**Kick-off: vertical-take-off survey aircraft**

Regional river authorities map dykes and flood plains, often from sites with no runway. They will tender for an electric fixed-wing survey drone that takes off and lands vertically. We plan 120 aircraft a year.

**Flight**
- Carry a mapping camera of up to 1.2 kg, looking straight down. Its body is 84 x 64 x 46 mm and its lens 52 mm across and 36 mm long. It has four M3 threads on a 66 x 50 mm pattern.
- Map for 90 minutes at 20 m/s or more, besides take-off and landing.
- Static lift of at least 1.4 times take-off weight.
- Withstand a 3.8 g pull-up and a 1 m/s touchdown on mown grass or gravel.
- Hold heading beside steel sluices, where compasses fail.

**Handling**
- At most 15 kg ready to fly, and at most 3 m across for the operating approval.
- No packed piece longer than 1.35 m, so that it fits an estate car.
- Two people rig it without tools in 15 minutes. Parts that they fit must go only in their own places.

**Safety and weather**
- A control on the aircraft stops every motor, whatever the flight computer does.
- Losing the supply to the motors must leave a controlled glide.
- -10 to +40 °C, strong sun and drizzle.

**Money**
The tender ceiling is about €30,000 without camera. Factory cost should stay below €9,500, and tooling below €80,000. Crews replace damaged parts themselves, so spares must fit without hand-fitting.

**Means**
We are a small-series aircraft and instrument shop with machining, sheet work, joinery, plastics forming, additive manufacture, bonding, painting and electronics assembly. Regular suppliers offer castings, mouldings, extrusions, springs, composite stock, motors and batteries.

---

**Ninety minutes rules out hovering**

I budget 13 kg at take-off, or 128 N. Two packs take 5.1 kg of it. Four 388 mm rotors need about 336 W each of ideal power to hover. At 51% efficiency overall, hover takes some 2.6 kW. The packs hold 44.4 V x 25 Ah = 1,110 Wh, so a multicopter would last about 20 minutes on 80% of it.

A wing with a lift-to-drag ratio of 12 needs 10.6 N of thrust. At 22 m/s and 60% drive efficiency, with the avionics, that is about 405 W or 9.1 A. Two minutes of hover use 2 Ah, which leaves (20 - 2) / 9.1 = 2.0 hours.

Tilting rotors would save idle motors in cruise, but put a driven hinge in every thrust path. I choose four fixed lift rotors and one nose propeller. Only three control surfaces then need servos.

**Rotors that balance and still yaw**

The rotors stand at x = ±394, y = -257 and 405, so their midpoint is y = 74. The centre of gravity is estimated near y = 70. Each carries 32 N in hover and 52 N at full thrust.

At 52 N and 8,600 rpm the ideal power is 697 W, so blades at 64% need 697 / (0.64 x 901) = 1.2 N·m. A 240 rpm/V motor at 38 A gives 60 / (2π x 240) x 38 = 1.5 N·m, directly, so there is no reducer. Two 686 ball bearings carry each shaft.

The axes cant 5° toward the tips. That alone works against yaw: 331 mm x sin 5° = 29 mm of lever, against about 23 mm from rotor torque. I therefore lean the axes 6° away from the wing as well, which adds 394 x sin 6° = 41 mm and lifts the blades off the arms.

With a front rotor at full thrust, the 25 x 1 aluminium boom sees 52 N x 322 mm = 16.7 N·m where the lower spar cap passes through it. That is below 50 MPa, hole included.

**A wing that comes off by hand**

Span is 2.5 m. One 19.9 mm carbon tube joins the wings through the fuselage. A 6 mm pin, 107 mm behind it, sets incidence, and a latch only resists withdrawal.

At 3.8 g each wing lifts 242 N at x = 590. The joiner sees 242 x 502 = 121 N·m at the root, or 336 MPa. A 6061 tube of that size would yield at 275 MPa, so the joiner is carbon fibre, and its bending strength is to be proved by test. Beyond it the wing carries about 160 N, centred 420 mm further out. Two 4 x 4 mm carbon caps, 24 mm apart, take these 67 N·m at 175 MPa.

The arms come off too. A keyed cone is drawn home by an M27 collar. Each corner has a coding pin at its own angle, so an arm enters only its own socket.

**Shells within the tooling budget**

Moulded carbon shells would be lighter, but each would occupy its mould through a cure. Injection moulds for shells this long would exceed €80,000. I form ASA sheet in hollow moulds, trim it on a router and bond the halves: 1.5 mm for the fuselage, 1.0 for the tailplane, 0.8 for fin and control surfaces.

Bare ASA fails on the wing. Over 1.1 m and 40 K it grows some 4 mm, far more than a wooden frame, and would buckle. A wing skin is therefore a 0.95 mm face lined with carbon cloth in resin, 1.65 mm in all. Spruce stringers leave no panel wider than 72 mm.

Most ribs and spars, and the bulkheads and trays, are 3 mm birch plywood, laser-cut with slots and tenons that locate one another. Root ribs, hatches, pods and fairings are sintered PA12: curved pieces with many bosses, at 120 sets a year, do not repay moulds. The leg mount and belly cover meet the hull at a slant, so their edges end in a 0.9 mm land. Coupling parts are turned 6061, because they need threads and true cones.

**Landing on one spring**

At 1 m/s the aircraft brings 6.5 J. Over 15 mm of stroke the peak is about 2 x 6.5 / 0.015 = 870 N; I design for 980 N above the weight. One bow of 4 mm 7075 makes both legs, on polyurethane soles that project 14 mm below the feet.

Feet that slide bend the bow most. At an estimated 325 N each, the moment is 325 x 72 = 23,400 N·mm. Through the bolt holes the section modulus is 72 mm³, which gives 325 MPa against a yield of about 500. The leg mount's keels are tenoned into two bulkheads.

**Cruise motor and control surfaces**

At 26 m/s and 70% efficiency the nose propeller takes 10.6 x 26 / 0.7 = 394 W, or 0.64 N·m at 5,900 rpm; its motor is rated at 0.7 and peaks at 1.4. It sits on a 3 mm aluminium firewall, on four 16 mm standoffs clear of the skin. Air enters under the nose, rises round the motor, passes nine 10 mm holes in the firewall (707 mm²) and leaves by flank slots and belly holes.

At 26 m/s an aileron needs roughly 414 Pa x 0.0217 m² x 0.038 m x 0.5 = 0.17 N·m. The servo is rated at 0.25 and stalls at 0.7, through steel gears of 300:1. Both linkage arms are 14 mm, so the surface sees the servo's torque. The elevator is smaller and takes the same servo.

**Power that fails safely**

Two six-cell packs in series halve the current of one six-cell rail: 59 A in hover, and 4 x 38 + 35 = 187 A at all limits, against 250 A from the packs. Each wing and the nose has its own fuse.

The two 5 V converters are fed ahead of those fuses and of the motor switch. Autopilot and servos therefore stay alive when a motor fuse blows or the switch opens. A failed pack or plug would still cut off both converters, so a backup supply behind the autopilot takes over their two rails. The electronics take 15 W and the servos 23 W at their limit, or 45 W from its cells at 85% efficiency. Its 2.6 Wh last 3.5 minutes; a glide from 120 m takes 120 x 12 / 22 = 65 s. The autopilot arms only with the backup charged, and releases it after landing.

A stop button, sunk in the right flank behind the rotors, sets a latch on the power board that opens the motors' return without the autopilot. With a single contact, one broken lead would leave the motors running. The button therefore has two, with leads along opposite flanks, and either circuit stops the motors. As a press would hide one broken circuit, the board refuses to arm unless it has read "stop" from both beforehand.

Wing feeds follow the flanks to floating root sockets, which carry no flight load. Phase leads run inside booms and arms. Two satellite antennas, 337 mm apart, give heading without a compass.

**Closing the shells, and getting back in**

The bulkheads ahead of the tail cone, trays and leg mount are joined first and bonded between the fuselage halves. Wing frames are wired before their upper skins close. Tail and fin follow, then the cruise motor through the nose, the boards through the top hatches and the camera from below.

The camera stands on dampers on a removable belly cover. Lift controllers unscrew from under the wing, with their fins in open air. In the field the crew fits joiner, wings, arms and packs, then closes the front hatch on its spring catch.

**Check against the brief**

The model that follows still lacks four changes called for below: longer legs, a tail leg that crews can replace, hatches sealed against rain and a coated power board. All hold up its release.

- Camera: pattern (66 x 50 mm) and size (84 x 64 x 46 mm) met. The lens stands only 2.5 mm above its window, so damper travel at 1.2 kg is to be tested, as is the view through the 48 mm opening.
- Mapping time and speed: about 2 hours at 22 m/s by estimate; to be tested.
- Static lift: 4 x 52 N x cos 5° x cos 6° = 206 N, 1.6 times 128 N. To be tested, at 39 V under load.
- Pull-up at 3.8 g: to be proof-loaded; the joiner is the most stressed piece.
- Touchdown at 1 m/s: missed on grass and gravel; the legs' strength is to be drop-tested. The nose propeller clears the floor by 27 mm before the legs give, and by only about 10 mm in a hard landing, so even mown grass or a stone can reach it. Main and tail legs must be longer; by how much, and what that adds to the bow's stress, is to be worked out, with the notch at its bolt holes and repeated landings included.
- Heading beside steel: to be tested.
- Mass: 13 kg estimated with the 0.85 kg camera that is drawn, or 13.35 kg with one of 1.2 kg, against 15 kg; to be weighed.
- Width: met, 2.5 m against 3 m.
- Packed length: met, 1,193 mm for the fuselage, the longest piece, against 1,350 mm. The tailplane is bonded on, so that piece stays 568 mm wide.
- Rigging: no tools, met; 15 minutes, to be tested.
- Own places: met for wings and arms. On the wrong side a wing's pin would come ahead of the joiner, or its latch underneath. The two packs are alike and may be exchanged.
- Motor stop: to be tested, with each of the two circuits broken in turn.
- Glide: to be tested for a blown fuse, an open switch and a pulled pack plug, the last at -10 °C too, where the backup's cells are weakest. There is no rudder, so yaw in the glide rests on fin and ailerons.
- Temperature and sun: not shown. Fuselage, tail and control surfaces are bare ASA on plywood. Over 40 K the tailplane and each aileron, 568 mm long, grow some 2 mm, and the fuselage 4 mm. Whether these skins buckle is to be worked out, and any that do must be lined like the wing's; then heat, cold and sun are to be tested.
- Drizzle: missed. The nose inlet is open, so the cruise controller behind it is sealed, as the lift controllers are, and the power board must be coated, which the model doesn't show yet. Pods drain. But the hatches have 0.3 mm gaps, and the slot of the front one's catch leads water inside. They must be given foam seals, whose course round the tongues and the catch is to be worked out; drizzle and cooling are then to be tested.
- Cost and tooling: not costed. Formed shells, plywood frames and printed fittings serve both aims. The hand-laid wing linings work against the first.
- Spares: to be tested. The root's pin bushes are bonded in with a wing as their jig, so wings interchange only if one master wing for each side sets them all. Missed for the tail leg, which is glued into its shoe, and for the bonded tail: the leg must be held by screws, and the buyer asked whether a damaged tail may mean a new fuselage.

design.py (build123d, millimetres) builds the pieces and their assembly, and ends with product, the parts list, where each made piece names the folder of its shop programs. Its other words: bodies: what moves as one, the first standing still; joins: how the copies of a body hold; joints: a tree, each at 0 in the pose drawn; stops: copies that meet at the end of a range; loops: pins that close a linkage; springs: their two ends; cables: drawn only; order: each copy with the way it comes from, and how far; show: about six seconds of the product at work; yearly: how many are made in a year; spec: the ratings, loads, sizes and flows of such a product; drives: what moves each axis; tools: tool points with their payload; balances: it walks, flies, swims or balances. Part 1 of 5:

FILE: design.py
"""Fixed-wing survey drone: four lift rotors, a tractor propeller, two ailerons and an elevator.
x runs along the span to the left wing, y aft from the root leading edge, z up from the floor."""
import functools
import math
from bisect import bisect

from build123d import *


# ---- Layout
WING_Z, TAIL_Z, THRUST_Z = 254, 224, 205  # chord planes, and the axis of the nose propeller
ROOT_X, BOOM_X = 88, 394
NOSE_Y, TAIL_END_Y = -301, 806
ROTOR_Y, CANT = (-257, 405), 5  # the lift axes lean toward the wing tips
LEAN = 6  # and away from the wing, which adds to the rotors' yaw torque and lifts the blades off the arms
ROTOR_REST, CRUISE_REST = (0, 2, 0, 4), 10

# ---- Outer forms. Flying surfaces: station, leading edge, trailing edge, thickness, camber
WING = ((88, 0, 245, 0.15, 0.038), (1130, 23, 175, 0.13, 0.032), (1155, 26, 173.3, 0.128, 0.031), (1179, 32, 171.7, 0.123, 0.029), (1200, 44, 170.3, 0.117, 0.027),
        (1218, 61, 169.1, 0.11, 0.024), (1233, 83, 168.1, 0.1, 0.02), (1243, 109, 167.4, 0.09, 0.015), (1248, 133, 167.1, 0.085, 0.01), (1250, 153, 167, 0.08, 0.005))
TAILPLANE = ((0, 681, 857, 0.09, 0), (220, 738, 857, 0.09, 0), (238, 744, 857, 0.09, 0), (253, 753, 857, 0.088, 0), (266, 768, 857, 0.084, 0), (276, 789, 857, 0.078, 0), (282, 814, 857, 0.07, 0), (284, 841, 857, 0.06, 0))
FIN = ((0, 662, 816, 0.09, 0), (100, 702, 830, 0.085, 0), (118, 712, 832.5, 0.083, 0), (133, 724, 834.6, 0.08, 0), (145, 741, 836.3, 0.076, 0), (154, 764, 837.6, 0.07, 0), (159, 792, 838.3, 0.065, 0), (162, 824, 838.7, 0.06, 0))
FIN_ROOT = ((-25, 646, 812, 0.135, 0), (-18, 651, 813, 0.118, 0), (-12, 656, 814, 0.102, 0), (-6, 659.5, 815, 0.093, 0), (-0.1, 662, 816, 0.09, 0))
# Round bodies: station, half width, bottom, top
HULL = ((-301, 27, 178, 232, 2.0), (-265, 41, 165, 245, 2.1), (-220, 55, 154, 259, 2.35), (-160, 70, 144, 273, 2.6), (-90, 81, 137, 282, 2.7), (-15, 86, 133, 287, 2.7), (70, 87, 131, 286, 2.7), (170, 85, 134, 277, 2.7),
        (280, 78, 143, 262, 2.7), (380, 68, 148, 249, 2.65), (480, 54, 153, 236, 2.55), (580, 39, 156, 224, 2.45), (670, 26, 159, 213, 2.3), (745, 18, 165, 209, 2.2), (806, 11, 178, 208, 2.1))
POD = ((-68, 11, -11, 11, 2), (-58, 11.4, -11.6, 11.4, 2), (-48, 13, -14, 12.3, 2.1), (-39, 17, -18, 13.5, 2.3), (-29, 22.5, -22, 14.5, 2.7), (-16, 27.5, -25, 15, 3), (0, 29.5, -26, 15, 3.1), (14, 28, -25.5, 14, 3),
       (27, 23.5, -23, 11.5, 2.7), (38, 17.5, -18.5, 8.5, 2.3), (46, 11.5, -13.5, 5.5, 2.1), (51, 6.5, -9, 2, 2), (53.3, 2, -5.2, -1.6, 2))
STUB = ((-1, 14.5), (4, 15.2), (9, 18.5), (15, 20.5), (26, 19), (45, 15.6), (75, 14.5), (110, 14.5), (195, 14.5), (212, 14.9), (222, 15.2), (231, 14.5))  # boom fairing: station, half width
# Wing shoulder: station, leading edge, trailing edge, rise above and drop below the root section
SHOULDER = ((87.8, 0, 245, 0, 0), (84, -0.7, 245.3, 0.1, 0.5), (80, -3, 246, 0.3, 2), (75, -7, 247.6, 0.6, 5), (68, -9, 251.4, 1.1, 9), (60, -9, 258, 1.6, 12), (52, -8, 267, 1.7, 14), (44, -6, 275, 0.6, 15), (36, -3, 277, -2, 15), (28, 0, 277, -6, 15))
# Blades: radius, chord, offset across, offset up, pitch angle, thickness
LIFT_BLADE = ((33, 12, 0, 3, 0, 3.6), (44, 14, 0, 3, 8, 4), (51, 26, -3.5, 3.7, 20, 3.8), (58, 37, -7, 4, 24, 3.5), (68, 36, -7, 4, 24, 3.3), (90, 30, -5.5, 3.5, 20, 2.9), (125, 23, -4, 3, 15, 2.4), (160, 17, -2.5, 3, 12, 1.9), (194, 11.5, -1.5, 3, 10, 1.4))
CRUISE_BLADE = ((7, 10, 0, 0, 10, 6.5), (22, 10, 0, 0, 25, 6.5), (31, 15, 0, 3, 40, 6), (43, 29, 0, 6.5, 42, 4.8), (58, 31, 0, 8, 39, 4.2), (95, 26, 0, 8, 31, 3.2), (138, 18, 0, 7, 25, 2.4), (178, 9, 0, 6, 21, 1.2))
LIFT_CAMBER, CRUISE_CAMBER = 0.04, 0.02  # a lift rotor carries 32 N at 6800 rpm and 52 N at 8600, which takes 39 V

WALL, SKIN, TAIL_SKIN, THIN = 1.5, 1.65, 1.0, 0.8  # fuselage, wing, tailplane, fin and control surfaces
FACE, LINING = 0.95, 0.25  # a wing's skin is a formed face, a bed of resin and a lining of carbon cloth, which keeps its growth in the sun close to the frame's
NOSE_FILL = {1: 0.65, -1: 0.75}  # how far the upper and the lower lining's resin runs forward into the leading edge
EDGE, SKIRT, DRAFT = 0.8, 4, 0.03  # half the trailing edge, the run-out past a parting, the lean at a parting
SEAM, BOND, CLEAR, GAP = 0.08, 0.15, 0.6, 0.3  # half a shell seam, a glue line, the room left to a laid surface, the gap round a hatch
LAND = 0.9  # a printed edge that meets the hull at a slant ends in a square land, so high
PLY = 3
PLAY, LAP, LIP = 0.1, 10, 1.2  # the room round a tenon; the width and thickness of a printed lap under a skin
TAPE, TAPE_BED, NOSE_BED, TAPE_W = 0.3, 0.25, 0.12, 25  # glass tape laid wet inside the seams: its thickness, the resin under it in the hull and in a leading edge, its width
KEEL_TAPES, SPINE_TAPE = ((-232, -90), (-48, 123), (257, 694)), (474.5, 694)

# ---- Fuselage openings, as corners (y, z) of the side view
HATCH, DECK_Z, REAR_HATCH = ((-227, 229), (-11, 268)), 228, ((281, 253), (470, 225))
BELLY_Y, BELLY_Z = (125, 255), 153
POST_Y, POST_Z = (706, 766), (173, 203)  # the tail post shows above and below these heights
VENT_Y, VENT_Z, VENT_W = (-112, -56), 195, 3.2
INLET_Y, INLET_Z = (-300, -260), 173  # cooling air enters under the nose, below this height
OUTLETS, OUTLET_D = [(x, y) for x in (22, 40) for y in (-166, -148)], 14  # it leaves by the vents, and by these holes in each half of the belly
CORNER = 8.2
HATCH_SLIT = (14, 1.3)  # half the length, and the width, of the slit at the front hatch's nose
FLANK_SEAM_Y, FLANK_SEAM_Z, FLANK_SEAM = 13, (170, 242), (1, 0.4)  # the seam down each flank; its width and depth
ANTENNAS, ANTENNA_D, ANTENNA_H, SMA = ((106, 285), (440, 243)), 28.5, 59, 6.35  # y and z of each base; SMA thread 1/4-36
SMA_PANEL = 2.2

# ---- Inside the fuselage
FRAME_Y = {"nose": -229.5, "stop": -135, "hatch": -9, "bay": 61.5, "main": 97.5, "rear": 279, "deck": 472.5, "cone": 590}
NOSE_RING_Y, NOSE_WALL = (-296.5, -286), 1.75  # the wall is thicker where the nose tapers
FIREWALL_Y, FIREWALL_T, FIREWALL_GAP, STANDOFFS_D = -250, 3, 1.2, 74  # its front face; it stands off the nose frame, and touches no skin
AIR_D, AIR_CIRCLE, LEAD_SLOT, LEAD_DROP = 10, 54, (13.6, 6.4), 16.5  # its air holes; its slot for the motor's leads, so far below the axis
RAIL_Y, RAIL_W, RAIL_FOOT, RIM_T, RIM_BED = (FRAME_Y["nose"] - PLY / 2, FRAME_Y["hatch"] + PLY / 2), 5.5, 8, 3, 0.2
TRAY_TENONS, NOSE_TENON, BELLY_TENON, RIM_TENON = (8, 24), (33, 40), (28, 40), 10  # from and to in x, on each side; half the width of the rear rim's
PACK, PACK_Y, TRAY_Z = (110, 112, 90), (-77, 35.5), 158
PACK_ROOM, PACK_HANDLE, PACK_LEAD_X = 4, ((-52, 20), 20, 20), 20  # for a pack to swell; its handle's ends, width and height
GUIDE_X, GUIDE_Y, GUIDE_Z = (57, 62, 69), (-62, -14), 173  # a side guide's edge, its mouth and its back; the flare; its top
PAD_X, PAD_Z = (41, 50), (170, 235)  # foam pads press the packs forward to the stop frame
PULL_LOOP, PULL_Z = (25, 35, 1), (2.5, 12.5)  # the opening and the thickness of the rear pack's loop, and its edges above the pack
CUSHION, CUSHION_T = ((40, 64), (236, 258)), 8  # foam corners on two frames steady the rear pack, and give as it swells
CUSHION_Y = (FRAME_Y["hatch"] + (PLY + CUSHION_T) / 2, FRAME_Y["bay"] - (PLY + CUSHION_T) / 2)
STRAP_Y, STRAP_W = (-105, -39), 20  # round the front pack, which keeps the rear one in its frames
NOSE_TRAY_Z, DECK_TRAY_Z = 183, 187
BOARD, BOARD_Y, SPACER_H = ((84, 106), 80, 1.6), -180, 6  # the board widens aft with the nose
BOARD_HOLES = [(s * x, y) for x, y in ((36, -35), (47, 35)) for s in (-1, 1)]
BATTERY_PLUG_Y, QS8 = (30, 12), (30, 16, 15, 6.6)  # length, width, pin pitch and board hole of the QS8 connector
FEED_X, FEED_Y, CRUISE_PAD = 44, (13, 24), (24.5, -6.8)  # wire pads: plus and minus for each wing, and one each for the cruise controller
SIGNAL_PORT, THROTTLE_PAD, STOP_PORT = (36.5, -20), (-31.5, -7), (38, 33)
SWITCH_X, SWITCH_Y, SWITCH_Z, SWITCH_D = -25, 620, 188, 12  # the stop button, sunk in the right flank behind the rotors; thread M12 x 0.75
CUP_D, CUP_FLOOR = 24, 2
CONTROLLER, CONTROLLER_LUGS, LUG_T = (32, 64, 13), ((0, -38), (0, 38)), 1.6
PILOT_Y, CAMERA_Y, REMOTE = 337, 190, (-46, 372)
BACKUP, BACKUP_Y = (54, 13, 16), 464  # the backup supply stands between the radio and the deck frame
RECEIVER, RADIO, BOX_X, BOX_Y, BOX_LUGS = (38, 50, 14), (30, 57, 13), (15, -20), 419.5, ((0, -32.5), (0, 32.5))
PILOT_FEET, CAMERA_FEET = [(x, y) for y in (-36, 36) for x in (-29, 29)], [(x, y) for y in (-41, 41) for x in (-36, 36)]
CAMERA_HOLES, BOX_FEET = [(x, y) for y in (-25, 25) for x in (-33, 33)], [(x, BOX_Y + y) for x in BOX_X for _, y in BOX_LUGS]
DAMPER_H, CAMERA_POST_Z, WINDOW_D, WINDOW_Z = 12, 166, 56, 137
BELLY_SCREWS = [(x, y) for y in (132, 248) for x in (-34, 34)]
LID_SCREWS = ((290, 260.4, 253), (463, 237.8, 230.4))  # y, head, seat
TONGUE_X, TONGUE_Z = 12, 246
CATCH_Y, CATCH_Z, CATCH_TRAVEL = (-50, -22), 281.3, 7
BOLT_Y, BOLT_LONG, KNOB_Y, SPRING_Y = -29.5, 24.5, -26.5, -47.5

# ---- Legs
LEG_Y, LEG_Z, LEG_T, LEG_BEND_R, LEG_ANGLE = -69, 133.7, 4, 25, 66  # one bow makes both main legs; the height of its back, and the fall of each leg
LEG_W, LEG_BACK, LEG_FLAT, LEG_TAPER, LEG_LONG = (36, 30, 18, 12), 31, 34, 20, 104  # widths at the back, the knee, below it and the foot
LEG_RAKE = 7  # the legs sweep aft
LEG_SEAT, LEG_NUT_Z = 32, 9.5  # the bow rocks on the edges of its seat; its bolts stand close to them, and leave its middle free to flex
LEG_HOLES = [(x, y) for y in (-9.5, 9.5) for x in (4 - LEG_SEAT, LEG_SEAT - 4)]
MOUNT_X, MOUNT_Y, MOUNT_Z, KEEL_X = 36, (LEG_Y - 19, LEG_Y + 19), 143, (19, 33)  # the leg mount shows below this height
KEEL_TENON_X, KEEL_TENON_Z = (26, 33), {"stop": (149.3, 153.3), "hatch": (143, 148)}
SOLE_X, SOLE_Y, SOLE_H, SOLE_SUNK = (-3, 9), (-9, 10), 14, 3  # each foot's cushion: its place under the leg's end, its free height, and its depth in the foot
TAIL_LEG = ((731, 184), (731, 160), (733, 144), (741, 132), (754, 127), (761, 113), (767, 85), (800, 32), (817, 32), (757, 154), (753, 166), (753, 184))
SKID_T, TAIL_PIN, SHOE_Z = 4, (742, 178.5), 187

# ---- Inside the wing
FLANGE, ROOT_RIB_X = 3, 101
SPAR_Y, SPAR_X, CAP, CAP_X = 68, (95, 1123), 4, (102, 1002)
RIB_X = (236.5, 375.5, 412.5, 530, 646.5, 813.5, 971.5, 1121.5)
STRINGER, STRINGER_BED = 4, 0.19  # a stringer's side, and its glue line
# Spruce stringers under both skins leave no panel wider than 72: each one's ends, and its stations in y
STRINGERS = {"Inner": ((ROOT_RIB_X, RIB_X[1] - PLY / 2), (108, 170)), "Middle": ((RIB_X[2] + PLY / 2, RIB_X[4] - PLY / 2), (168,)), "Outer": ((RIB_X[2] + PLY / 2, RIB_X[6] - PLY / 2), (120,))}
NOSE_TAPE, NOSE_TAPE_X = (2.6, 11), ((102, 371), (417, 1123))  # how far behind a leading edge its tape begins and ends, and the wing's two lengths
JOINER_Y, JOINER_Z, JOINER_D, JOINER_LONG, SLEEVE_D = 83, 9, 19.9, 753.6, 22
PIN_Y, PIN_Z, PIN_BUSH = 190, 4.5, (7, 6.1, 12)  # the bush is bonded in with a wing on the joiner as its jig
SIGNAL_PLUG, POWER_PLUG, PLUG_Z = (112, 20, 9), (144, 22, 10), 8  # y, width, height
FLOAT, END_FLOAT, FLANGE_RIM, FLANGE_T = 0.6, 0.5, 2, 1.5  # the root sockets float on their flanges, so that joiner and pin carry the wing
RETAINER, RETAINER_T, RETAINER_DEEP, RETAINER_SCREWS = ((98, 165.5), (-1.3, 17)), 1.5, 3.6, ((127.5, 2), (127.5, 14), (162, 8))
BOOM_D, BOOM_Y, BOOM_PORTS, PORT_Z, SADDLE_END = 25, (-1.3, 231.3), (118, 140), 3, 151
LIFT_CONTROLLER, CONTROLLER_BASE, CONTROLLER_FINS = (60, 30, 10.4), (78, 34, 1.6), 3  # its case lies in the wing, its base in the lower skin, its fins in the open air
CONTROLLER_X, CONTROLLER_Y, CONTROLLER_SCREWS, CONTROLLER_FRAME = (180, 292), 139, ((-34.5, -11.5), (34.5, 11.5)), (94, 50, 1.5)  # for the front and the rear motor
BOOM_CAP_HOLE = (SPAR_Y - PLY / 2 - CAP / 2, -5.1)  # the lower spar cap runs through the boom
PROBE_X, PROBE_Z, HOSE_X = 799, 1, 836
SENSOR, SENSOR_SPOT = (10, 16, 7), (-19, -20)  # the airspeed sensor lies beside the left servo, under its cover
CRADLE_LONG, BUSH = 70, (12.8, 11, 6)
LIGHT, LIGHT_R, LIGHT_ANGLE = (1211, 34), 32.5, -48
LATCH_Y, LATCH_TILT, LATCH_PIVOT, LATCH_OPEN, LATCH_SPRING_X = 40, 11.5, (13, -3.5), 12, 25
LATCH_SCREWS, KEEPER_SCREWS = ((30, -7.6), (30, 7.6)), ((-5.6, -10.2), (-5.6, 10.2))
LATCH_DISH, LATCH_SCREW_Z = ((17, 36), (-8, 8)), -5.5  # room for a fingertip round the lever's tail
LATCH_Z, KEEPER_Z, KEEPER_BAR = (-9, -8.1, -7.5, -1.2, 0.1, 1.3), (-6, -4.8, -1.25, 1.3), -4  # levels from the underside up; the face that the hook bears on
LEVER_W, LEVER_SEAT, HOOK_RELIEF = 8, 0.9, (-3.25, -1.55)
LATCH_SPRING, CATCH_SPRING = (4.8, 0.5, 7.2), (4.6, 0.5, BOLT_Y - SPRING_Y)  # outside, wire, fitted length

# ---- Control surfaces
AILERON, AILERON_RANGE, AILERON_DROOP = ((649.5, 167), (1217, 135)), 20, 4.7  # the ends of the hinge line
ELEVATOR_X, ELEVATOR_Y, ELEVATOR_R, ELEVATOR_RANGE = 206.5, 822, 3.9, 25
FLAP_SPAR_Y, FLAP_SPAR_T = 4.3, 2
END_GAP, SHROUD, REAR_SPAR = 1.3, (4.5, 3.5), (10.5, 7)  # the skins end, and the rear spar stands, so far ahead of the hinge
AILERON_HINGES, ELEVATOR_HINGES = (25, 185, 235, 385, 525), (-170, -55, 55, 170)
HINGE_BLOCK, FLAP_BLOCK = (12, 5.6, 8), (12, 4.2, 4)  # width, height and depth of the blocks that hold the hinges' shanks
AILERON_SERVO, ELEVATOR_SERVO, ROD, ARM = 210, 26, 52, 14  # station of each linkage, pushrod and arm lengths
ROD_LEG, ROD_BEND_R, ROD_HOLE, HORN_BUSH = 5, 3.5, 2.05, 2.5
SERVO_LUGS, COVER_POSTS, COVER_BOSS = ((20, -26), (42, -9)), ((-5, -25), (45, 4)), 2.1
SERVO_FRAME_X, SERVO_WALL, SERVO_TENONS, SERVO_BED = (-9, 49), 3, ((-6, 2), (38, 46)), 0.18
WING_BAY_X, TAIL_BAY_X = -27, -9.5  # where the servo hatches begin
TAIL_SPAR_Y, TAIL_RIB_X, FIN_RIB_X, FIN_SPAR_Y, TAIL_LEAD_Y = 782, (12, 110, 209.5), (16, 92), 745, 722
SADDLE_X, SADDLE_Y, TAIL_BLOCK_Y = 14, (704, 790), 738

# ---- Arms and drives
ARM_D, ARM_START, ARM_STOP = 20, 23.5, 42  # the tube starts beyond the boom's end, and stops short of the motor axis
COLLAR_THREAD, CONE, KEY_Z = (27, 1.5), ((18.4, 4), (20, 20)), 13  # the key enters 8.5 before home, the thread 6 and the connector 5
CORNERS, CODING = ("front left", "front right", "rear left", "rear right"), (70, 130, 200, 260)  # each arm's coding pin stands at an angle of its own to the key
CONNECTOR_D, CONNECTOR_Z, CONNECTOR_PLAY = 10, (-1, 4), (0.4, 1)  # its nose, from its tip to the socket's mouth; its play across, and at tip and face when the arm is home
KEY_SLOT, CODING_SLOT, SLOT_FLARE = 3.1, 3.4, 1
SOCKET_SPIGOT, PLUG_SPIGOT = 22.7, 17.8  # they leave a glue line in the unmachined bores of boom and arm
PIN_HOLE, SOCKET_PIN_Z, PLUG_PIN_Z, POD_PIN_Y = 3.1, -6, 28, -50  # 3 mm pins clock every bonded joint from the wing to the pod
BOOM_PINS = (BOOM_Y[0] - SOCKET_PIN_Z, sum(BOOM_PORTS) / 2, BOOM_Y[1] + SOCKET_PIN_Z)
HUB_Z, POD_SPLIT, POD_SCREW_X, POD_WALL, PHASE_Y = 18.5, -17, 17.5, 1.8, 19.3
POD_SEAT, POD_APEX, POD_SEAT_PLAY = 2.2, 35, 0.15  # the cover's conical seat: its height and its apex above the seam, and its play along the screws
POD_WEB_X = 21  # beyond it the motor's cup and the skin are one wall
FLOOR, VENTS_D, POD_SLOTS = (-4, -1.5), 42, (-10, -5, 0, 5, 10)  # the levels of the floor under the motor, its circle of vents, and the slots in the cover
# bell diameter, bell height, base diameter and height, shaft, bearing (outside, inner ring), screw and its circle
LIFT_MOTOR, CRUISE_MOTOR = (50, 26, 35, 5, 6, (13, 8.2), 3, 25), (49, 46, 42, 7, 8, (16, 10.6), 4, 30)
HUB_H, HUB_SCREWS = 6, (-6, 6)
BACKPLATE_Y, CRUISE_HUB, SHAFT_END, HEX_AF = -302.3, (8.7, 17.7), 25.7, 6.5  # heights are measured forward from the backplate's rear face
THRUST_WASHER = (16, 1.5)
SPINNER, SPINNER_SCREW_Z = ((24.6, 3.2), (14.5, 21.5), (4.6, 33.7)), 30

SIDES = (1, -1)  # left, right
CUT, KEEP = Mode.SUBTRACT, Mode.INTERSECT


# ======== Features
def block(xs, ys, zs, mode=Mode.ADD, at=Location()):
    with Locations(at * Pos(sum(xs) / 2, sum(ys) / 2, sum(zs) / 2)):
        Box(abs(xs[1] - xs[0]), abs(ys[1] - ys[0]), abs(zs[1] - zs[0]), mode=mode)


def posts(spots, d, zs, mode=Mode.ADD, at=Location()):
    """Round bosses or holes along the z of the place."""
    with Locations(*(at * Pos(x, y, sum(zs) / 2) for x, y in spots)):
        Cylinder(d / 2, abs(zs[1] - zs[0]), mode=mode)


def outline(corners, radius=0):
    """A polygon; a corner may carry a radius of its own."""
    with BuildSketch() as s:
        Polygon(*(c[:2] for c in corners), align=None)
        for c in corners:
            if r := c[2] if len(c) > 2 else radius:
                fillet(s.vertices().sort_by_distance((c[0], c[1], 0))[0], r)
    return s.sketch


def rectangle(xs, ys):
    return (xs[0], ys[0]), (xs[1], ys[0]), (xs[1], ys[1]), (xs[0], ys[1])


def prism(sketch, zs, mode=Mode.ADD, at=Location()):
    extrude(at * Pos(0, 0, zs[0]) * sketch, zs[1] - zs[0], dir=Plane(at).z_dir, mode=mode)


def pad(xs, ys, zs, radius, mode=Mode.ADD, at=Location()):
    prism(outline(rectangle(xs, ys), radius), zs, mode, at)


def turned(corners, mode=Mode.ADD):
    """A profile of (radius, z), revolved about z."""
    revolve(Plane.XZ * outline(corners), Axis.Z, mode=mode)


def circle_of(d, count=4, first=45):
    return [(d / 2 * math.cos(a), d / 2 * math.sin(a)) for a in (math.radians(first + 360 * k / count) for k in range(count))]


def place(origin, x, z):
    return Location(Plane(origin, x, z))


ALONG_X, ALONG_Y, FACING = Location(Plane.YZ), place((0, 0, 0), (-1, 0, 0), (0, 1, 0)), Location(Plane.XZ)  # sketches of (y, z), (-x, z) and (x, z)
OVER, CENTRE = Rot(180, 0, 0), ((0, 0),)


def mirrored(part):
    with BuildPart() as p:
        add(part)
        mirror(about=Plane.YZ, mode=Mode.REPLACE)
    return p.part


def pair(left, flip="x"):
    """A place on the left, and its twin on the right for a piece that is symmetric, or mirrored, in that axis."""
    plane = Plane(left)
    o, x, z = (Vector(-v.X, v.Y, v.Z) for v in (plane.origin, plane.x_dir, plane.z_dir))
    return [left, place(o, -x if flip == "x" else x, -z if flip == "z" else z)]


def point(at, x=0, y=0, z=0):
    return (at * Pos(x, y, z)).position


# ======== Outer forms
def ordinate(s, thick, side):
    """Height of a four-digit aerofoil of unit chord at s; thick is (thickness, camber)."""
    half = 5 * thick[0] * (0.2969 * math.sqrt(s) - 0.126 * s - 0.3516 * s**2 + 0.2843 * s**3 - 0.1036 * s**4)
    return half + side * thick[1] * (1 - ((s - 0.4) / (0.4 if s < 0.4 else 0.6)) ** 2)


def foil_point(row, u, side, inset=0):
    """A point of the upper (side 1) or lower (-1) surface; u runs from 0 at the nose to 1 at the tail."""
    x, nose, tail, *thick = row
    return Vector(x, nose + 0.8 * inset * (1 - u * u) + (tail - nose) * u * u, side * ((tail - nose) * ordinate(u * u, thick, side) + EDGE * u - inset))


def curve(points, ways=None):
    return Edge.make_spline(points, ways, parameters=list(range(len(points))), scale=False)


def closed(edge, corners):
    """A curve, closed by straight lines through the corners."""
    path = [edge @ 1, *corners, edge @ 0]
    return Wire([edge, *(Edge.make_line(a, b) for a, b in zip(path, path[1:]))])


def foil_half(row, side, inset):
    """Half an aerofoil with a drafted skirt past the chord plane."""
    points = [foil_point(row, k / 16, side, inset) for k in range(17)]
    skirt = -side * (SKIRT + inset)
    return closed(curve(points), [Vector(row[0], points[-1].Y + 0.2, skirt), Vector(row[0], points[0].Y - 0.2, skirt)])


@functools.cache
def panel(rows, side, inset=0):
    """One side of a flying surface along X: a straight taper, then the rounded tip. With inset, the room inside it."""
    tip = [(r[0] - 0.8 * inset * (r[0] - rows[1][0]) / (rows[-1][0] - rows[1][0]), *r[1:]) for r in rows[1:]]
    taper = Solid.make_loft([foil_half(r, side, inset) for r in rows[:2]], ruled=True)
    return taper.fuse(Solid.make_loft([foil_half(r, side, inset) for r in tip]))


def foil_whole(row):
    upper, lower = (curve([foil_point(row, k / 16, side) for k in range(17)]) for side in (1, -1))
    return Wire([upper, Edge.make_line(upper @ 1, lower @ 1), lower])


def between(rows, x):
    """The two rows about x, and how far x lies from the first to the second."""
    k = min(max(bisect([r[0] for r in rows], x), 1), len(rows) - 1)
    return rows[k - 1], rows[k], (x - rows[k - 1][0]) / (rows[k][0] - rows[k - 1][0])


def chord(rows, x):
    a, b, f = between(rows, abs(x))
    return a[1] + (b[1] - a[1]) * f, a[2] + (b[2] - a[2]) * f


def height(rows, x, y, side, inset=0):
    """z of a flying surface over the point (x, y)."""
    a, b, f = between(rows, abs(x))
    nose, tail = chord(rows, x)
    u = math.sqrt(max(y - nose - 0.8 * inset, 0) / (tail - nose - 0.8 * inset))
    return foil_point(a, u, side, inset).Z * (1 - f) + foil_point(b, u, side, inset).Z * f


def smooth(rows, x):
    """The row at x, on a fair curve through the given rows."""
    a, b, t = between(rows, x)
    k, step = rows.index(a), b[0] - a[0]
    rate = lambda j, i: (rows[j + 1][i] - rows[j][i]) / (rows[j + 1][0] - rows[j][0])
    slope = lambda j, i: (rate(max(j - 1, 0), i) + rate(min(j, len(rows) - 2), i)) / 2
    return x, *((1 + 2 * t) * (1 - t) ** 2 * a[i] + t * (1 - t) ** 2 * step * slope(k, i) + t * t * (3 - 2 * t) * b[i] + t * t * (t - 1) * step * slope(k + 1, i) for i in range(1, len(a)))


def flank(row, side, inset=0):
    """One side of a full, rounded section across Y, from its top to its bottom."""
    y, half, low, top, power = row
    half, high, points = half - inset, (top - low) / 2 - inset, []
    for k in range(13):
        s, c = math.sin(k * math.pi / 12), math.cos(k * math.pi / 12)
        r = (abs(s) ** power + abs(c) ** power) ** (-1 / power)
        points.append(Vector(side * half * r * s, y, (low + top) / 2 + high * r * c))
    return curve(points, [Vector(way * side, 0, -DRAFT) * half * math.pi / 12 for way in (1, -1)])


def hull_section(row, inset=0, side=0, skirt=SKIRT):
    """The whole section, or one half with a skirt past the centre plane."""
    if not side:
        return Wire([flank(row, 1, inset), flank(row, -1, inset)])
    edge, skirt = flank(row, side, inset), -side * (skirt + inset)
    return closed(edge, [edge @ 1 + Vector(skirt, 0, -0.2), edge @ 0 + Vector(skirt, 0, 0.2)])


@functools.cache
def hull(inset=0, start=NOSE_Y, end=TAIL_END_Y, side=0):
    count = max(round((end - start) / 30), 4)
    return Solid.make_loft([hull_section(smooth(HULL, start + (end - start) * k / count), inset, side) for k in range(count + 1)])


def hull_width(y, z, inset=0):
    _, half, low, top, power = smooth(HULL, y)
    return (half - inset) * max(1 - abs((z - (low + top) / 2) / ((top - low) / 2 - inset)) ** power, 0) ** (1 / power)


def waterline(level, ys, inset=0, border=0):
    """The hull's outline at the height level(y), seen from above."""
    stations = [ys[0] + (ys[1] - ys[0]) * k / 5 for k in range(6)]
    left, right = (curve([Vector(s * (hull_width(y, level(y), inset) - border), y) for y in stations]) for s in SIDES)
    return Face(Wire([left, Edge.make_line(left @ 1, right @ 1), right, Edge.make_line(right @ 0, left @ 0)]))


@functools.cache
def shoulder():
    """The wing's root section, flaring into the left flank."""
    sections, (_, _, root_chord, *thick) = [], WING[0]
    for x, nose, tail, rise, drop in SHOULDER:
        upper, lower = (curve([Vector(x, nose + (tail - nose) * u * u, WING_Z + side * (root_chord * ordinate(u * u, thick, side) + EDGE * u + more * u * (2 - u))) for u in (k / 16 for k in range(17))]) for side, more in ((1, rise), (-1, drop)))
        sections.append(Wire([upper, Edge.make_line(upper @ 1, lower @ 1), lower]))
    return Solid.make_loft(sections)


@functools.cache
def foil_body(rows):
    return Solid.make_loft([foil_whole(r) for r in rows[:2]], ruled=True).fuse(Solid.make_loft([foil_whole(r) for r in rows[1:]]))


@functools.cache
def stub(side, inset=0, more=0):
    """Half of the boom's fairing, which flares into the leading and trailing edges."""
    start, end, sections = STUB[0][0] - more, STUB[-1][0] + more, []
    for k in range(41):
        y = start + (end - start) * k / 40
        half = smooth(STUB, min(max(y, STUB[0][0]), STUB[-1][0]))[1]
        sections.append(Pos(BOOM_X, 0, 0) * Rot(0, -90, 0) * hull_section((y, STUB[0][1], -half, half, 2), inset, side, SKIRT - 1))
    return Solid.make_loft(sections)


@functools.cache
def pod_body():
    start, end = POD[0][0], POD[-1][0]
    return Solid.make_loft([hull_section(smooth(POD, start + (end - start) * math.sin(k * math.pi / 56) ** 1.15)) for k in (*range(25), 28)])


def pod_room(start, end):
    return Solid.make_loft([hull_section(smooth(POD, start + (end - start) * k / 16), POD_WALL + 0.4) for k in range(17)])


def blade(rows, hand, camber):
    """A twisted blade along X; hand 1 turns anticlockwise about Z."""
    sections = []
    for k in range(21):
        r, wide, y, z, pitch, thick = smooth(rows, rows[0][0] + (rows[-1][0] - rows[0][0]) * (k / 20) ** 1.3)
        along, up = (Vector(0, hand * math.cos(a), math.sin(a)) for a in (math.radians(pitch), math.radians(pitch + 90)))
        back, face = (curve([Vector(r, hand * y, z) + along * wide * (0.5 - u * u) + up * side * (wide * ordinate(u * u, (thick / wide, camber), side) + 0.3 * u) for u in (j / 8 for j in range(9))]) for side in (1, -1))
        sections.append(Wire([back, Edge.make_line(back @ 1, face @ 1), face]))
    return Solid.make_loft(sections)


def flap_half(row, side, inset):
    """Half a control surface's section about its hinge: a round nose and a flat flank, with a skirt."""
    x, radius, tail = row
    r, edge, skirt = radius - inset, EDGE - 0.1 - inset, -side * (SKIRT + inset)
    lean = math.asin((r - edge) / tail)
    nose = Edge.make_three_point_arc(*((x, -r * math.cos(a), side * r * math.sin(a)) for a in (0, 0.8, math.pi / 2 + lean)))
    return closed(nose, [Vector(x, tail, side * edge), Vector(x, tail + 0.2, skirt), Vector(x, -r - 0.2, skirt)])


def flap(rows, side, inset=0):
    return Solid.make_loft([flap_half(r, side, inset) for r in rows], ruled=True)


def flap_height(rows, x, y, inset=0):
    a, b, f = between(rows, x)
    radius, tail = (u + (v - u) * f for u, v in zip(a[1:], b[1:]))
    lean = math.asin((radius - EDGE + 0.1) / tail)
    return (radius - inset) / math.cos(lean) - y * math.tan(lean)


def inside(rows, xs, y, side, inset):
    """The height that a plate between two stations can reach."""
    return side * min(side * height(rows, x, y, side, inset) for x in xs)


def rib_outline(rows, xs, ys, inset, rake=0):
    """A rib's face in (y, z), from its blunt nose to its blunt tail."""
    nose = chord(rows, max(xs))[0]
    ys = [nose + (math.sqrt(ys[0] - nose) + (math.sqrt(ys[1] - nose) - math.sqrt(ys[0] - nose)) * k / 12) ** 2 for k in range(13)]
    upper, lower = (curve([Vector(y, inside(rows, xs, y, side, inset)) for y in ys]) for side in SIDES)
    return Face(Wire([upper, Edge.make_line(upper @ 1, lower @ 1), lower, Edge.make_line(lower @ 0, upper @ 0)]))


def rib_window(rows, x, ys, inset, border=3.8):
    return outline([(y, height(rows, x, y, side, inset) - side * border) for side, y in ((-1, ys[0]), (-1, ys[1]), (1, ys[1]), (1, ys[0]))], 2)


def middle(rows, x, y):
    return (height(rows, x, y, 1) + height(rows, x, y, -1)) / 2


# ======== Places
AT_WING, AT_TAIL, AT_FIN = Pos(0, 0, WING_Z), Pos(0, 0, TAIL_Z), Pos(0, 0, TAIL_Z) * Rot(0, -90, 0)
HINGE_ENDS = [Vector(x, y, middle(WING, x, y)) for x, y in AILERON]
HINGE_WAY = (HINGE_ENDS[1] - HINGE_ENDS[0]).normalized()
HINGE = place(HINGE_ENDS[0], HINGE_WAY, HINGE_WAY.cross(Vector(0, 0, 1).cross(HINGE_WAY)))  # in the wing: x along the hinge, y level
AILERON_ROWS = tuple(((end - HINGE_ENDS[0]).length, height(WING, end.X, end.Y, 1) - end.Z, chord(WING, end.X)[1] - end.Y) for end in HINGE_ENDS)
ELEVATOR_ROWS = tuple((x, ELEVATOR_R, TAILPLANE[0][2] - ELEVATOR_Y) for x in (-ELEVATOR_X, ELEVATOR_X))
TAIL_HINGE, DROOP = Pos(0, ELEVATOR_Y, 0), Rot(-AILERON_DROOP, 0, 0)
WING_SERVO, TAIL_SERVO = HINGE * Pos(AILERON_SERVO, -ROD, 0), TAIL_HINGE * Pos(ELEVATOR_SERVO, -ROD, 0)
LATCH = Pos(ROOT_X, LATCH_Y, height(WING, ROOT_X, LATCH_Y, 1)) * Rot(LATCH_TILT, 0, 0)
LAMP = Pos(*LIGHT, 2) * Rot(0, 0, LIGHT_ANGLE) * Pos(-LIGHT_R, 0, 0)
LEG = Pos(0, LEG_Y, LEG_Z)
LEG_KNEE = Pos(LEG_FLAT, 0, -LEG_T - LEG_BEND_R) * Rot(0, LEG_ANGLE, 0) * Pos(0, 0, LEG_T + LEG_BEND_R)
SWEEP = math.tan(math.radians(LEG_RAKE))
LEG_END = LEG * LEG_KNEE * Pos(LEG_LONG, LEG_LONG * SWEEP, -LEG_T / 2) * Rot(0, 0, LEG_RAKE)
FOOT = Pos(LEG_END.position)
ARMS = [Pos(s * BOOM_X, BOOM_Y[k], WING_Z) * Rot(0, s * CANT, 0) * Rot(0, 0, 180 * (1 - k)) for k in (0, 1) for s in SIDES]  # front left, front right, rear left, rear right; y points outward
ARM_REACH = [abs(ROTOR_Y[k] - BOOM_Y[k]) for k in (0, 0, 1, 1)]
TUBES = [a * place((0, 0, 0), (0, 0, 1), (0, 1, 0)) for a in ARMS]  # z points outward, x up along the cant
ARM_CANT = [CANT * way for way in (-1, 1, 1, -1)]  # about each coupling's z
COUPLINGS = [at * Rot(0, 0, -cant) for at, cant in zip(TUBES, ARM_CANT)]  # x points straight up, to the key
PODS = [a * Pos(0, reach, 0) for a, reach in zip(ARMS, ARM_REACH)]
MOTOR = Pos(0, 0, HUB_Z) * Rot(-LEAN, 0, 0) * Pos(0, 0, -LIFT_MOTOR[1])  # in its pod
MOTORS = [a * MOTOR for a in PODS]
ROTORS = [a * Rot(0, 0, turn) for a, turn in zip(MOTORS, ROTOR_REST)]
HUBS = [a * Pos(0, 0, LIFT_MOTOR[1]) for a in ROTORS]
CRUISE = Pos(0, FIREWALL_Y, THRUST_Z) * FACING  # the bell points forward
CRUISE_ROTOR = Pos(0, FIREWALL_Y, THRUST_Z) * Rot(0, CRUISE_REST, 0) * FACING
NOSE = Pos(0, BACKPLATE_Y, THRUST_Z) * Rot(0, CRUISE_REST, 0) * FACING
AT_BOARD = Pos(0, BOARD_Y, NOSE_TRAY_Z + SPACER_H)
AT_CAMERA = Pos(0, CAMERA_Y, CAMERA_POST_Z + DAMPER_H + PLY)


def lying(level, x, y):
    """A place on a surface whose height is level(x, y); its z points up, square to the surface."""
    along, across = Vector(2, 0, level(x + 1, y) - level(x - 1, y)), Vector(0, 2, level(x, y + 1) - level(x, y - 1))
    return place((x, y, level(x, y)), along, along.cross(across))


def belly(x, y):
    _, half, low, top, power = smooth(HULL, y)
    return (low + top) / 2 - (top - low) / 2 * (1 - abs(x / half) ** power) ** (1 / power)


AT_OUTLETS = [lying(belly, *spot) for spot in OUTLETS]
CONTROLLER_SEATS = [lying(lambda x, y: height(WING, x, y, -1, SKIN + BOND), x, CONTROLLER_Y) for x in CONTROLLER_X]


def sill(ends):
    """The sloping plane on which a hatch lies."""
    (y0, z0), (y1, z1) = ends
    return Pos(0, y0, z0) * Rot(math.degrees(math.atan2(z1 - z0, y1 - y0)), 0, 0)


def sill_z(ends, y):
    (y0, z0), (y1, z1) = ends
    return z0 + (z1 - z0) * (y - y0) / (y1 - y0)


def cap_line(side):
    """Where a spar cap lies, against the front of the web."""
    y = SPAR_Y - PLY / 2 - CAP / 2
    a, b = (Vector(x, y, height(WING, x, y, side, SKIN + 0.4) - side * CAP / 2) for x in CAP_X)
    return place(a, b - a, (b - a).cross(Vector(0, 1, 0)))


def stringer_line(xs, y, side):
    """Where a stringer lies, flat against a skin."""
    a, b = (Vector(x, y, height(WING, x, y, side, SKIN + STRINGER_BED)) for x in (xs[0] + BOND, xs[1] - BOND))
    across = Vector(0, 2, height(WING, sum(xs) / 2, y + 1, side) - height(WING, sum(xs) / 2, y - 1, side))
    hollow = max(side * ((a.Z + b.Z) / 2 - height(WING, sum(xs) / 2, y, side, SKIN + STRINGER_BED)), 0)
    return place(a, b - a, (b - a).cross(across)) * Pos(0, 0, -side * (STRINGER / 2 + hollow))


def cap_z(side, x):
    return point(cap_line(side), x - CAP_X[0]).Z


# ======== Fuselage
def side_openings():
    """What is routed out of each half, seen from the side: hatches and centre section, belly bay, tail shoe and post, leg mount, air inlet."""
    (y0, z0), (y1, z1), (y2, z2), (y3, z3) = *HATCH, *REAR_HATCH
    return [outline([(y0, 307), (y0, z0, CORNER), (y1, z1), (y1, DECK_Z, CORNER), (y2, DECK_Z, CORNER), (y2, z2), (y3, z3, CORNER), (y3, 307)]),
            outline(rectangle(BELLY_Y, (112, BELLY_Z)), CORNER), outline(rectangle(POST_Y, (142, POST_Z[0])), CORNER), outline(rectangle(POST_Y, (POST_Z[1], 232)), CORNER),
            outline(rectangle(MOUNT_Y, (112, MOUNT_Z)), CORNER), outline(rectangle(INLET_Y, (140, INLET_Z)), CORNER)]


def vent():
    return outline(rectangle(VENT_Y, (VENT_Z - VENT_W / 2, VENT_Z + VENT_W / 2)), 1.55)


@functools.cache
def flank_seam():
    """What the seam takes out of both flanks."""
    (wide, deep), row = FLANK_SEAM, smooth(HULL, FLANK_SEAM_Y)
    with BuildPart() as p:
        block((-100, 100), (FLANK_SEAM_Y - wide / 2, FLANK_SEAM_Y + wide / 2), FLANK_SEAM_Z)
        extrude(Face(hull_section(row, deep)), wide, both=True, mode=CUT)
    return p.part


@functools.cache
def make_fuselage_left():
    seam = flank_seam()
    with BuildPart() as nose:
        add(hull(WALL / 2, NOSE_Y, NOSE_RING_Y[1] + 1))
        add(hull(NOSE_WALL, NOSE_Y - 2, NOSE_RING_Y[1] + 3), mode=CUT)
    with BuildPart() as p:
        add(hull(side=1))
        add(hull(WALL, side=1), mode=CUT)
        add(nose.part)
        block((-50, SEAM), (NOSE_Y - 5, TAIL_END_Y + 5), (70, 320), CUT)
        for opening in (*side_openings(), vent()):
            prism(opening, (-5, 100), CUT, ALONG_X)
        for at in AT_OUTLETS:
            posts(CENTRE, OUTLET_D, (-5, 5), CUT, at)
        add(seam, mode=CUT)
    return p.part


def make_fuselage_right():
    with BuildPart() as p:
        add(mirrored(make_fuselage_left()))
        posts([(SWITCH_Y, SWITCH_Z)], CUP_D + 2 * BOND, (-50, 0), CUT, ALONG_X)
    return p.part


def make_switch_cup():
    """It sinks the stop button below the skin, where nothing brushes it."""
    ys, spot = (SWITCH_Y - 20, SWITCH_Y + 20), [(SWITCH_Y, SWITCH_Z)]
    with BuildPart() as p:
        add(hull(-1.3, *ys))
        posts(spot, CUP_D + 6, (-50, 0), KEEP, ALONG_X)
        add(hull(-BOND, ys[0] - 2, ys[1] + 2), mode=CUT)
        posts(spot, CUP_D, (-hull_width(SWITCH_Y - CUP_D / 2, SWITCH_Z) - 1, SWITCH_X + CUP_FLOOR), at=ALONG_X)
        add(hull(-1.2, *ys), mode=KEEP)
        posts(spot, CUP_D - 4, (-50, SWITCH_X), CUT, ALONG_X)
        posts(spot, SWITCH_D + 0.3, (-50, 0), CUT, ALONG_X)
    return p.part


def make_nose_ring():
    """It laps both halves round the motor's bell, and keeps the nose round."""
    with BuildPart() as p:
        add(hull(NOSE_WALL + BOND, *NOSE_RING_Y))
        add(hull(NOSE_WALL + BOND + LIP, NOSE_RING_Y[0] - 2, NOSE_RING_Y[1] + 2), mode=CUT)
    return p.part


def seam_tape(ys, side):
    """Across the halves' seam, along the keel (side -1) or the spine."""
    count, sections = round((ys[1] - ys[0]) / 20), []
    for k in range(count + 1):
        y, half, low, top, power = smooth(HULL, ys[0] + (ys[1] - ys[0]) * k / count)
        wide = min(TAPE_W / 2, 0.45 * half)
        level = lambda x, inset: (low + top) / 2 + side * ((top - low) / 2 - inset) * (1 - abs(x / (half - inset)) ** power) ** (1 / power)
        outer, inner = (curve([Vector(x, y, level(x, WALL + TAPE_BED + t)) for x in (wide * j / 3 for j in range(-3, 4))]) for t in (0, TAPE))
        sections.append(Wire([outer, Edge.make_line(outer @ 1, inner @ 1), inner, Edge.make_line(inner @ 0, outer @ 0)]))
    return Solid.make_loft(sections)


def flange_of(plug, more=0):
    """A root socket's flange in (y, z)."""
    y, wide, high = plug
    return (y - wide / 2 - FLANGE_RIM - more, y + wide / 2 + FLANGE_RIM + more), (PLUG_Z - high / 2 - FLANGE_RIM - more, PLUG_Z + high / 2 + FLANGE_RIM + more)


def socket_window(plug):
    return flange_of(plug, FLOAT - FLANGE_RIM)


def centre_laps(y0, y1):
    """Lips under the edges of both halves, between the frames."""
    with BuildPart() as root:
        add(hull(WALL / 2, y0 - 5, y1 + 5))
        block((-100, 100), (y0, y1), (DECK_Z + 0.6, DECK_Z + 4), KEEP)
    with BuildPart() as p:
        add(hull(WALL + CLEAR, y0 - 6, y1 + 6))
        block((-100, 100), (y0, y1), (DECK_Z - LAP, DECK_Z + 1), KEEP)
        add(root.part)
        add(hull(WALL + CLEAR + LIP, y0 - 14, y1 + 14), mode=CUT)
        for name in ("bay", "main"):
            block((-100, 100), (FRAME_Y[name] - PLY / 2 - 0.3, FRAME_Y[name] + PLY / 2 + 0.3), (200, 250), CUT)
    return p.part


def make_centre_section():
    """The top of the fuselage between the hatches, with both shoulders. It is a piece of its own."""
    y0, y1 = HATCH[1][0] + BOND, REAR_HATCH[0][0] - BOND
    wall, recess, seam, laps = ROOT_X - 3.2, ROOT_X - RETAINER_DEEP, flank_seam(), centre_laps(y0 + CORNER, y1 - CORNER)
    with BuildPart() as p:
        add(hull(0, y0 - 9, y1 + 9))
        add([shoulder(), shoulder().mirror(Plane.YZ)])
        prism(outline(rectangle((y0, y1), (DECK_Z + BOND, 320)), CORNER - BOND), (-100, 100), KEEP, ALONG_X)
        add(hull(WALL, y0 - 12, y1 + 12), mode=CUT)
        for side in SIDES:
            prism(rib_outline(WING, [ROOT_X], (9, 222), 1.8), sorted((side * 48, side * wall)), CUT, AT_WING * ALONG_X)
        for side, latch in zip(SIDES, (AT_WING * LATCH, pair(AT_WING * LATCH, "y")[1])):  # the root's fittings
            root = AT_WING * ALONG_X
            span = lambda x0, x1: sorted((side * x0, side * x1))
            posts([(JOINER_Y, JOINER_Z)], SLEEVE_D + 3.6, span(70, wall + 1), at=root)
            posts([(PIN_Y, PIN_Z)], 11.5, span(73, wall + 1), at=root)
            block((-14, -1), (-15.5, 15.5), (-12.5, -1.4), at=latch)
            block((-11.2, 1), (-14.2, 14.2), (-6, 6), CUT, latch)
            posts(KEEPER_SCREWS, 3.5, (-11.5, -5), CUT, latch)
            posts([(PIN_Y, PIN_Z)], PIN_BUSH[0] + 2 * BOND, span(ROOT_X - 0.2 - PIN_BUSH[2], 90), CUT, root)
            posts([(PIN_Y, PIN_Z)], 4, span(70, 90), CUT, root)
            (front, rear), (low, high) = RETAINER
            pad((front - 2, rear + 1.5), (low - 1.3, high + 1.3), span(78.5, wall + 1), 4, at=root)
            pad((front - 0.2, rear + 0.2), (low - 0.2, high + 0.2), span(recess, 90), 3.2, CUT, root)
            posts(RETAINER_SCREWS, 1.7, span(76, 90), CUT, root)
            for plug in (SIGNAL_PLUG, POWER_PLUG):
                block(*flange_of(plug, FLOAT), span(recess - FLANGE_T - END_FLOAT, 90), CUT, root)
                block(*socket_window(plug), span(60, 90), CUT, root)
        posts([(JOINER_Y, JOINER_Z)], SLEEVE_D + 0.2, (-90, 90), CUT, AT_WING * ALONG_X)
        antenna_seat(*ANTENNAS[0])
        add(seam, mode=CUT)
        add(laps)
    return p.part


def make_socket_retainer():
    """It keeps both root sockets in their pockets, and lets them float."""
    with BuildPart() as p:
        pad(*RETAINER, (-RETAINER_T / 2, RETAINER_T / 2), 3)
        for plug in (SIGNAL_PLUG, POWER_PLUG):
            pad(*socket_window(plug), (-RETAINER_T, RETAINER_T), 0.5, CUT)
        posts(RETAINER_SCREWS, 2.4, (-RETAINER_T, RETAINER_T), CUT)
    return p.part


def antenna_seat(y, z):
    posts([(0, y)], ANTENNA_D + 1, (z - 4.2, z))
    posts([(0, y)], ANTENNA_D + 1.4, (z, z + 5), CUT)
    posts([(0, y)], 6.6, (z - 6, z + 1), CUT)
    posts([(0, y)], 14, (z - 6, z - SMA_PANEL), CUT)  # it leaves 5.8 of the stud for the coaxial plug


def bay_opening(ends, ys, border):
    """The clear opening in a hatch rim, seen from above."""
    return waterline(lambda y: sill_z(ends, y), ys, WALL + CLEAR, border)

def hatch_shell(ends, corners):
    """A hatch cut from the hull, stiffened by a hoop at each end."""
    (y0, _), (y1, _) = ends
    with BuildPart() as room:
        add(hull(WALL, y0 + 2.5, y1 - 2.5))
        add(hull(6, y0 - 8, y1 + 8))
    with BuildPart() as p:
        add(hull(0, y0 - 5, y1 + 5))
        prism(outline([(y0 + GAP, 312), (y0 + GAP, sill_z(ends, y0 + GAP) + 0.05, corners[0]), (y1 - GAP, sill_z(ends, y1 - GAP) + 0.05, corners[1]), (y1 - GAP, 312)]), (-100, 100), KEEP, ALONG_X)
        add(room.part, mode=CUT)
    return p.part


def make_front_hatch():
    front, rear = HATCH[0][0], HATCH[1][0]
    with BuildPart() as p:
        add(hatch_shell(HATCH, (CORNER, 0)))
        block((-HATCH_SLIT[0] - 2, HATCH_SLIT[0] + 2), (front + GAP, front + 5), (TONGUE_Z + 2, 252.5))  # the slit's floor
        pad((-HATCH_SLIT[0], HATCH_SLIT[0]), (front - 2, front + GAP + HATCH_SLIT[1]), (TONGUE_Z + 3.2, 265), 0.6, CUT)
        for x in (-TONGUE_X, TONGUE_X):  # tongues that hook under the nose frame
            block((x - 4, x + 4), (front + GAP, front + 5), (TONGUE_Z - 2.6, TONGUE_Z + 3))
            block((x - 4, x + 4), (front - 5, front + 1), (TONGUE_Z - 2.6, TONGUE_Z - 0.1))
        block((-8, 8), (CATCH_Y[0] - 2, rear - GAP), (CATCH_Z - 4.8, CATCH_Z + 3.2))  # the catch's guide
        block((-6.1, 6.1), (CATCH_Y[0] - 0.1, CATCH_Y[1] + 0.1), (CATCH_Z + 2.7, 302), CUT)
        block((-2.7, 2.7), (SPRING_Y, CATCH_Y[1]), (CATCH_Z, 302), CUT)
        posts([(0, CATCH_Z)], 5.4, (SPRING_Y, 0), CUT, ALONG_Y)
    return p.part


def make_rear_hatch():
    with BuildPart() as p:
        add(hatch_shell(REAR_HATCH, (0, CORNER)))
        antenna_seat(*ANTENNAS[1])
        for y, head, seat in LID_SCREWS:
            posts([(0, y)], 10, (seat, head - 1.2))
            with Locations((0, y, head)):
                CounterSinkHole(1.7, 3.36, counter_sink_angle=90)
    return p.part


def rim(ends, ys, deep=RIM_T):
    """A flat rim under a hatch, between two frames and bonded to the skin along the sill."""
    with BuildPart() as p:
        add(hull(WALL + RIM_BED, *ys))
        block((-100, 100), (-20, 300), (-deep, 0.05), KEEP, sill(ends))
    return p.part


def rail_foot(*ys):
    top = sill_z(HATCH, sum(ys) / 2) - 1
    with BuildPart() as p:
        add(hull(WALL + CLEAR, min(ys) - 2, max(ys) + 2))
        block((0, 100), ys, (top - RAIL_FOOT, top), KEEP)
    return p.part


@functools.cache
def make_left_hatch_rail():
    """Its ends lie in notches of two frames, and a foot bears on each.."""
    ys = RAIL_Y
    with BuildPart() as p:
        add(rim(HATCH, ys))
        for y, inward in zip(ys, (PLY, -PLY)):
            add(rail_foot(y + inward, y + 2 * inward))
        prism(bay_opening(HATCH, (ys[0] - 1, ys[1] + 1), RAIL_W), (212, 282), CUT)
        block((-100, 0), (ys[0] - 5, ys[1] + 5), (212, 282), CUT)
    return p.part


def make_right_hatch_rail():
    return mirrored(make_left_hatch_rail())


def rim_tenon(name):
    """The rear rim's tenon in that frame, in (x, z)."""
    top = sill_z(REAR_HATCH, FRAME_Y[name] + (PLY if name == "rear" else -PLY) / 2) - 0.3
    return (-RIM_TENON, RIM_TENON), (top - 2.4, top)


def make_rear_rim():
    ys = FRAME_Y["rear"] + PLY / 2, FRAME_Y["deck"] - PLY / 2
    with BuildPart() as p:
        add(rim(REAR_HATCH, ys, RIM_T + LAND))
        prism(waterline(lambda y: sill_z(REAR_HATCH, y) - RIM_T, (ys[0] - 1, ys[1] + 1), WALL + RIM_BED), (212, 282), KEEP)
        prism(bay_opening(REAR_HATCH, (ys[0] + 15, ys[1] - 14), 6), (212, 282), CUT)
        for name, inward in (("rear", 1), ("deck", -1)):
            xs, zs = rim_tenon(name)
            block(xs, (FRAME_Y[name] - inward * PLY / 2, FRAME_Y[name] + inward * (PLY / 2 + 1)), zs)
        for y, _, seat in LID_SCREWS:
            posts([(0, y)], 9, (seat - 8, seat))
            posts([(0, y)], 4, (seat - 9, seat + 1), CUT)
    return p.part


def make_belly_rim():
    with BuildPart() as p:
        add(hull(WALL + CLEAR, FRAME_Y["main"] + PLY / 2, FRAME_Y["rear"] - PLY / 2))
        prism(waterline(lambda y: BELLY_Z + 2.5 - LAND, (FRAME_Y["main"], FRAME_Y["rear"]), WALL + CLEAR), (BELLY_Z, BELLY_Z + 2.5), KEEP)
        for ys in ((CAMERA_Y - 52, CAMERA_Y + 52), (104, 124), (256, 272)):
            pad((-48, 48) if ys[0] < 250 else (-38, 38), ys, (132, 172), 5, CUT)
        for side in SIDES:
            block((side * 48, side * 50.5), (104, 272), (BELLY_Z, BELLY_Z + 9))
            for name in ("main", "rear"):
                block([side * x for x in BELLY_TENON], (FRAME_Y[name] - PLY / 2, FRAME_Y[name] + PLY / 2), (BELLY_Z, BELLY_Z + 2.5))
        for y in (CAMERA_Y - 54.5, CAMERA_Y + 52):
            block((-50, 50), (y, y + 2.5), (BELLY_Z, BELLY_Z + 6))
        posts(BELLY_SCREWS, 9, (BELLY_Z, BELLY_Z + 6))
        posts(BELLY_SCREWS, 4, (BELLY_Z, BELLY_Z + 6), CUT)
    return p.part


def make_belly_cover():
    """It carries the camera on four posts over a window."""
    ys = BELLY_Y[0] + GAP, BELLY_Y[1] - GAP
    feet, window = [(x, CAMERA_Y + y) for x, y in CAMERA_FEET], [(0, CAMERA_Y)]
    with BuildPart() as room:
        add(hull(WALL, ys[0] - 8, ys[1] + 8))
        posts(BELLY_SCREWS, 10, (120, BELLY_Z), CUT)
        posts(feet, 10, (120, BELLY_Z), CUT)
        posts(window, WINDOW_D + 6, (120, WINDOW_Z + 5.5), CUT)
    with BuildPart() as p:
        add(hull(0, ys[0] - 5, ys[1] + 5))
        prism(outline(rectangle(ys, (112, BELLY_Z - GAP)), CORNER), (-100, 100), KEEP, ALONG_X)
        prism(waterline(lambda y: BELLY_Z - GAP - LAND, BELLY_Y), (112, BELLY_Z), KEEP)
        add(room.part, mode=CUT)
        posts(BELLY_SCREWS, 9, (BELLY_Z - 1, BELLY_Z))
        posts(feet, 9, (BELLY_Z - 1, CAMERA_POST_Z))
        posts(feet, 4, (CAMERA_POST_Z - 8, CAMERA_POST_Z), CUT)
        posts(BELLY_SCREWS, 3.4, (120, BELLY_Z), CUT)
        posts(BELLY_SCREWS, 6.2, (120, BELLY_Z - 4), CUT)
        posts(window, WINDOW_D - 8, (120, BELLY_Z), CUT)
        posts(window, WINDOW_D + 2, (WINDOW_Z + 3.5, BELLY_Z), CUT)
    return p.part


def frame(name, windows, holes=()):
    """A bulkhead in (x, z), bonded to the skin all round."""
    rows = [smooth(HULL, FRAME_Y[name] + s * PLY / 2) for s in SIDES]
    row = (0, min(r[1] for r in rows), max(r[2] for r in rows), min(r[3] for r in rows), min(r[4] for r in rows))
    with BuildPart() as p:
        prism(Plane.XZ.to_local_coords(Face(hull_section(row, WALL + BOND))), (-PLY / 2, PLY / 2))
        for window in windows:
            prism(window, (-PLY, PLY), CUT)
        for x, z, d in holes:
            posts([(x, z)], d, (-PLY, PLY), CUT)
        for side in (-1, 1)[:1 + (name == "cone")]:  # room for the seam tapes
            prism(tape_notch(row, side), (-PLY, PLY), CUT)
    return p.part


def tape_notch(row, side):
    edge = row[2] if side < 0 else row[3]
    with BuildSketch() as s:
        add(outline(rectangle((-TAPE_W / 2 - 0.5, TAPE_W / 2 + 0.5), (edge - 8, edge + 8))))
        add(Plane.XZ.to_local_coords(Face(hull_section(row, WALL + TAPE_BED + TAPE + 0.2))), mode=CUT)
    return s.sketch


def mortises(xs, top, high=PLY):
    """For a pair of tenons."""
    return [outline(rectangle((side * (xs[0] - PLAY), side * (xs[1] + PLAY)), (top - high - PLAY, top + PLAY))) for side in SIDES]


def rim_mortise(name):
    (_, half), (low, high) = rim_tenon(name)
    return outline(rectangle((-half - PLAY, half + PLAY), (low - PLAY, high + PLAY)))


def rail_notches(name):
    ys = [FRAME_Y[name] + s * PLY / 2 for s in (-1, 1)]
    x = min(hull_width(y, sill_z(HATCH, y), WALL + CLEAR) for y in ys) - RAIL_W - PLAY
    return mortises((x, 100), sill_z(HATCH, ys[1]) + 0.05, 3.65)


def both_sides(corners, radius=0):
    """An outline that is symmetric about x = 0, from its corners on the left."""
    return outline([*corners, *((-c[0], *c[1:]) for c in reversed(corners))], radius)


def pack_window(notch):
    """The rear pack passes through it between the guides, with bays for the feeds at the sides and a notch on top."""
    x, top = PACK[0] / 2 + PACK_ROOM - 0.5, TRAY_Z + PACK[2] + PACK_ROOM
    guide = [(x, GUIDE_Z - PLY - PLAY, 0), (GUIDE_X[1] + 1, GUIDE_Z - PLY - PLAY, 0), (GUIDE_X[1] + 1, GUIDE_Z + PLAY, 0), (x, GUIDE_Z + PLAY, 0)]
    return both_sides([(50.1, TRAY_Z - PLY, 0), (50.1, TRAY_Z - 0.5, 0), (x, TRAY_Z - 0.5, 3), *guide, (x, 182, 2), (73, 192, 6), (73, 226, 6), (x, 236, 2), (x, top, 5), *notch])


def make_pack_guide():
    """Its flared mouth leads the rear pack in."""
    (edge, mouth, back), end = GUIDE_X, FRAME_Y["main"] - PLY / 2
    with BuildPart() as p:
        prism(outline([(mouth, GUIDE_Y[0], 2), (back, GUIDE_Y[0], 2), (back, end), (mouth + 2, end), (mouth + 2, end + PLY), (edge, end + PLY), (edge, GUIDE_Y[1], 40)]), (-PLY / 2, PLY / 2))
        for name in ("hatch", "bay"):
            block((mouth + 1, back + 1), (FRAME_Y[name] - PLY / 2 - PLAY, FRAME_Y[name] + PLY / 2 + PLAY), (-PLY, PLY), CUT)
    return p.part


def keel_mortises(name):
    low, top = KEEL_TENON_Z[name]
    return mortises(KEEL_TENON_X, top, top - low)
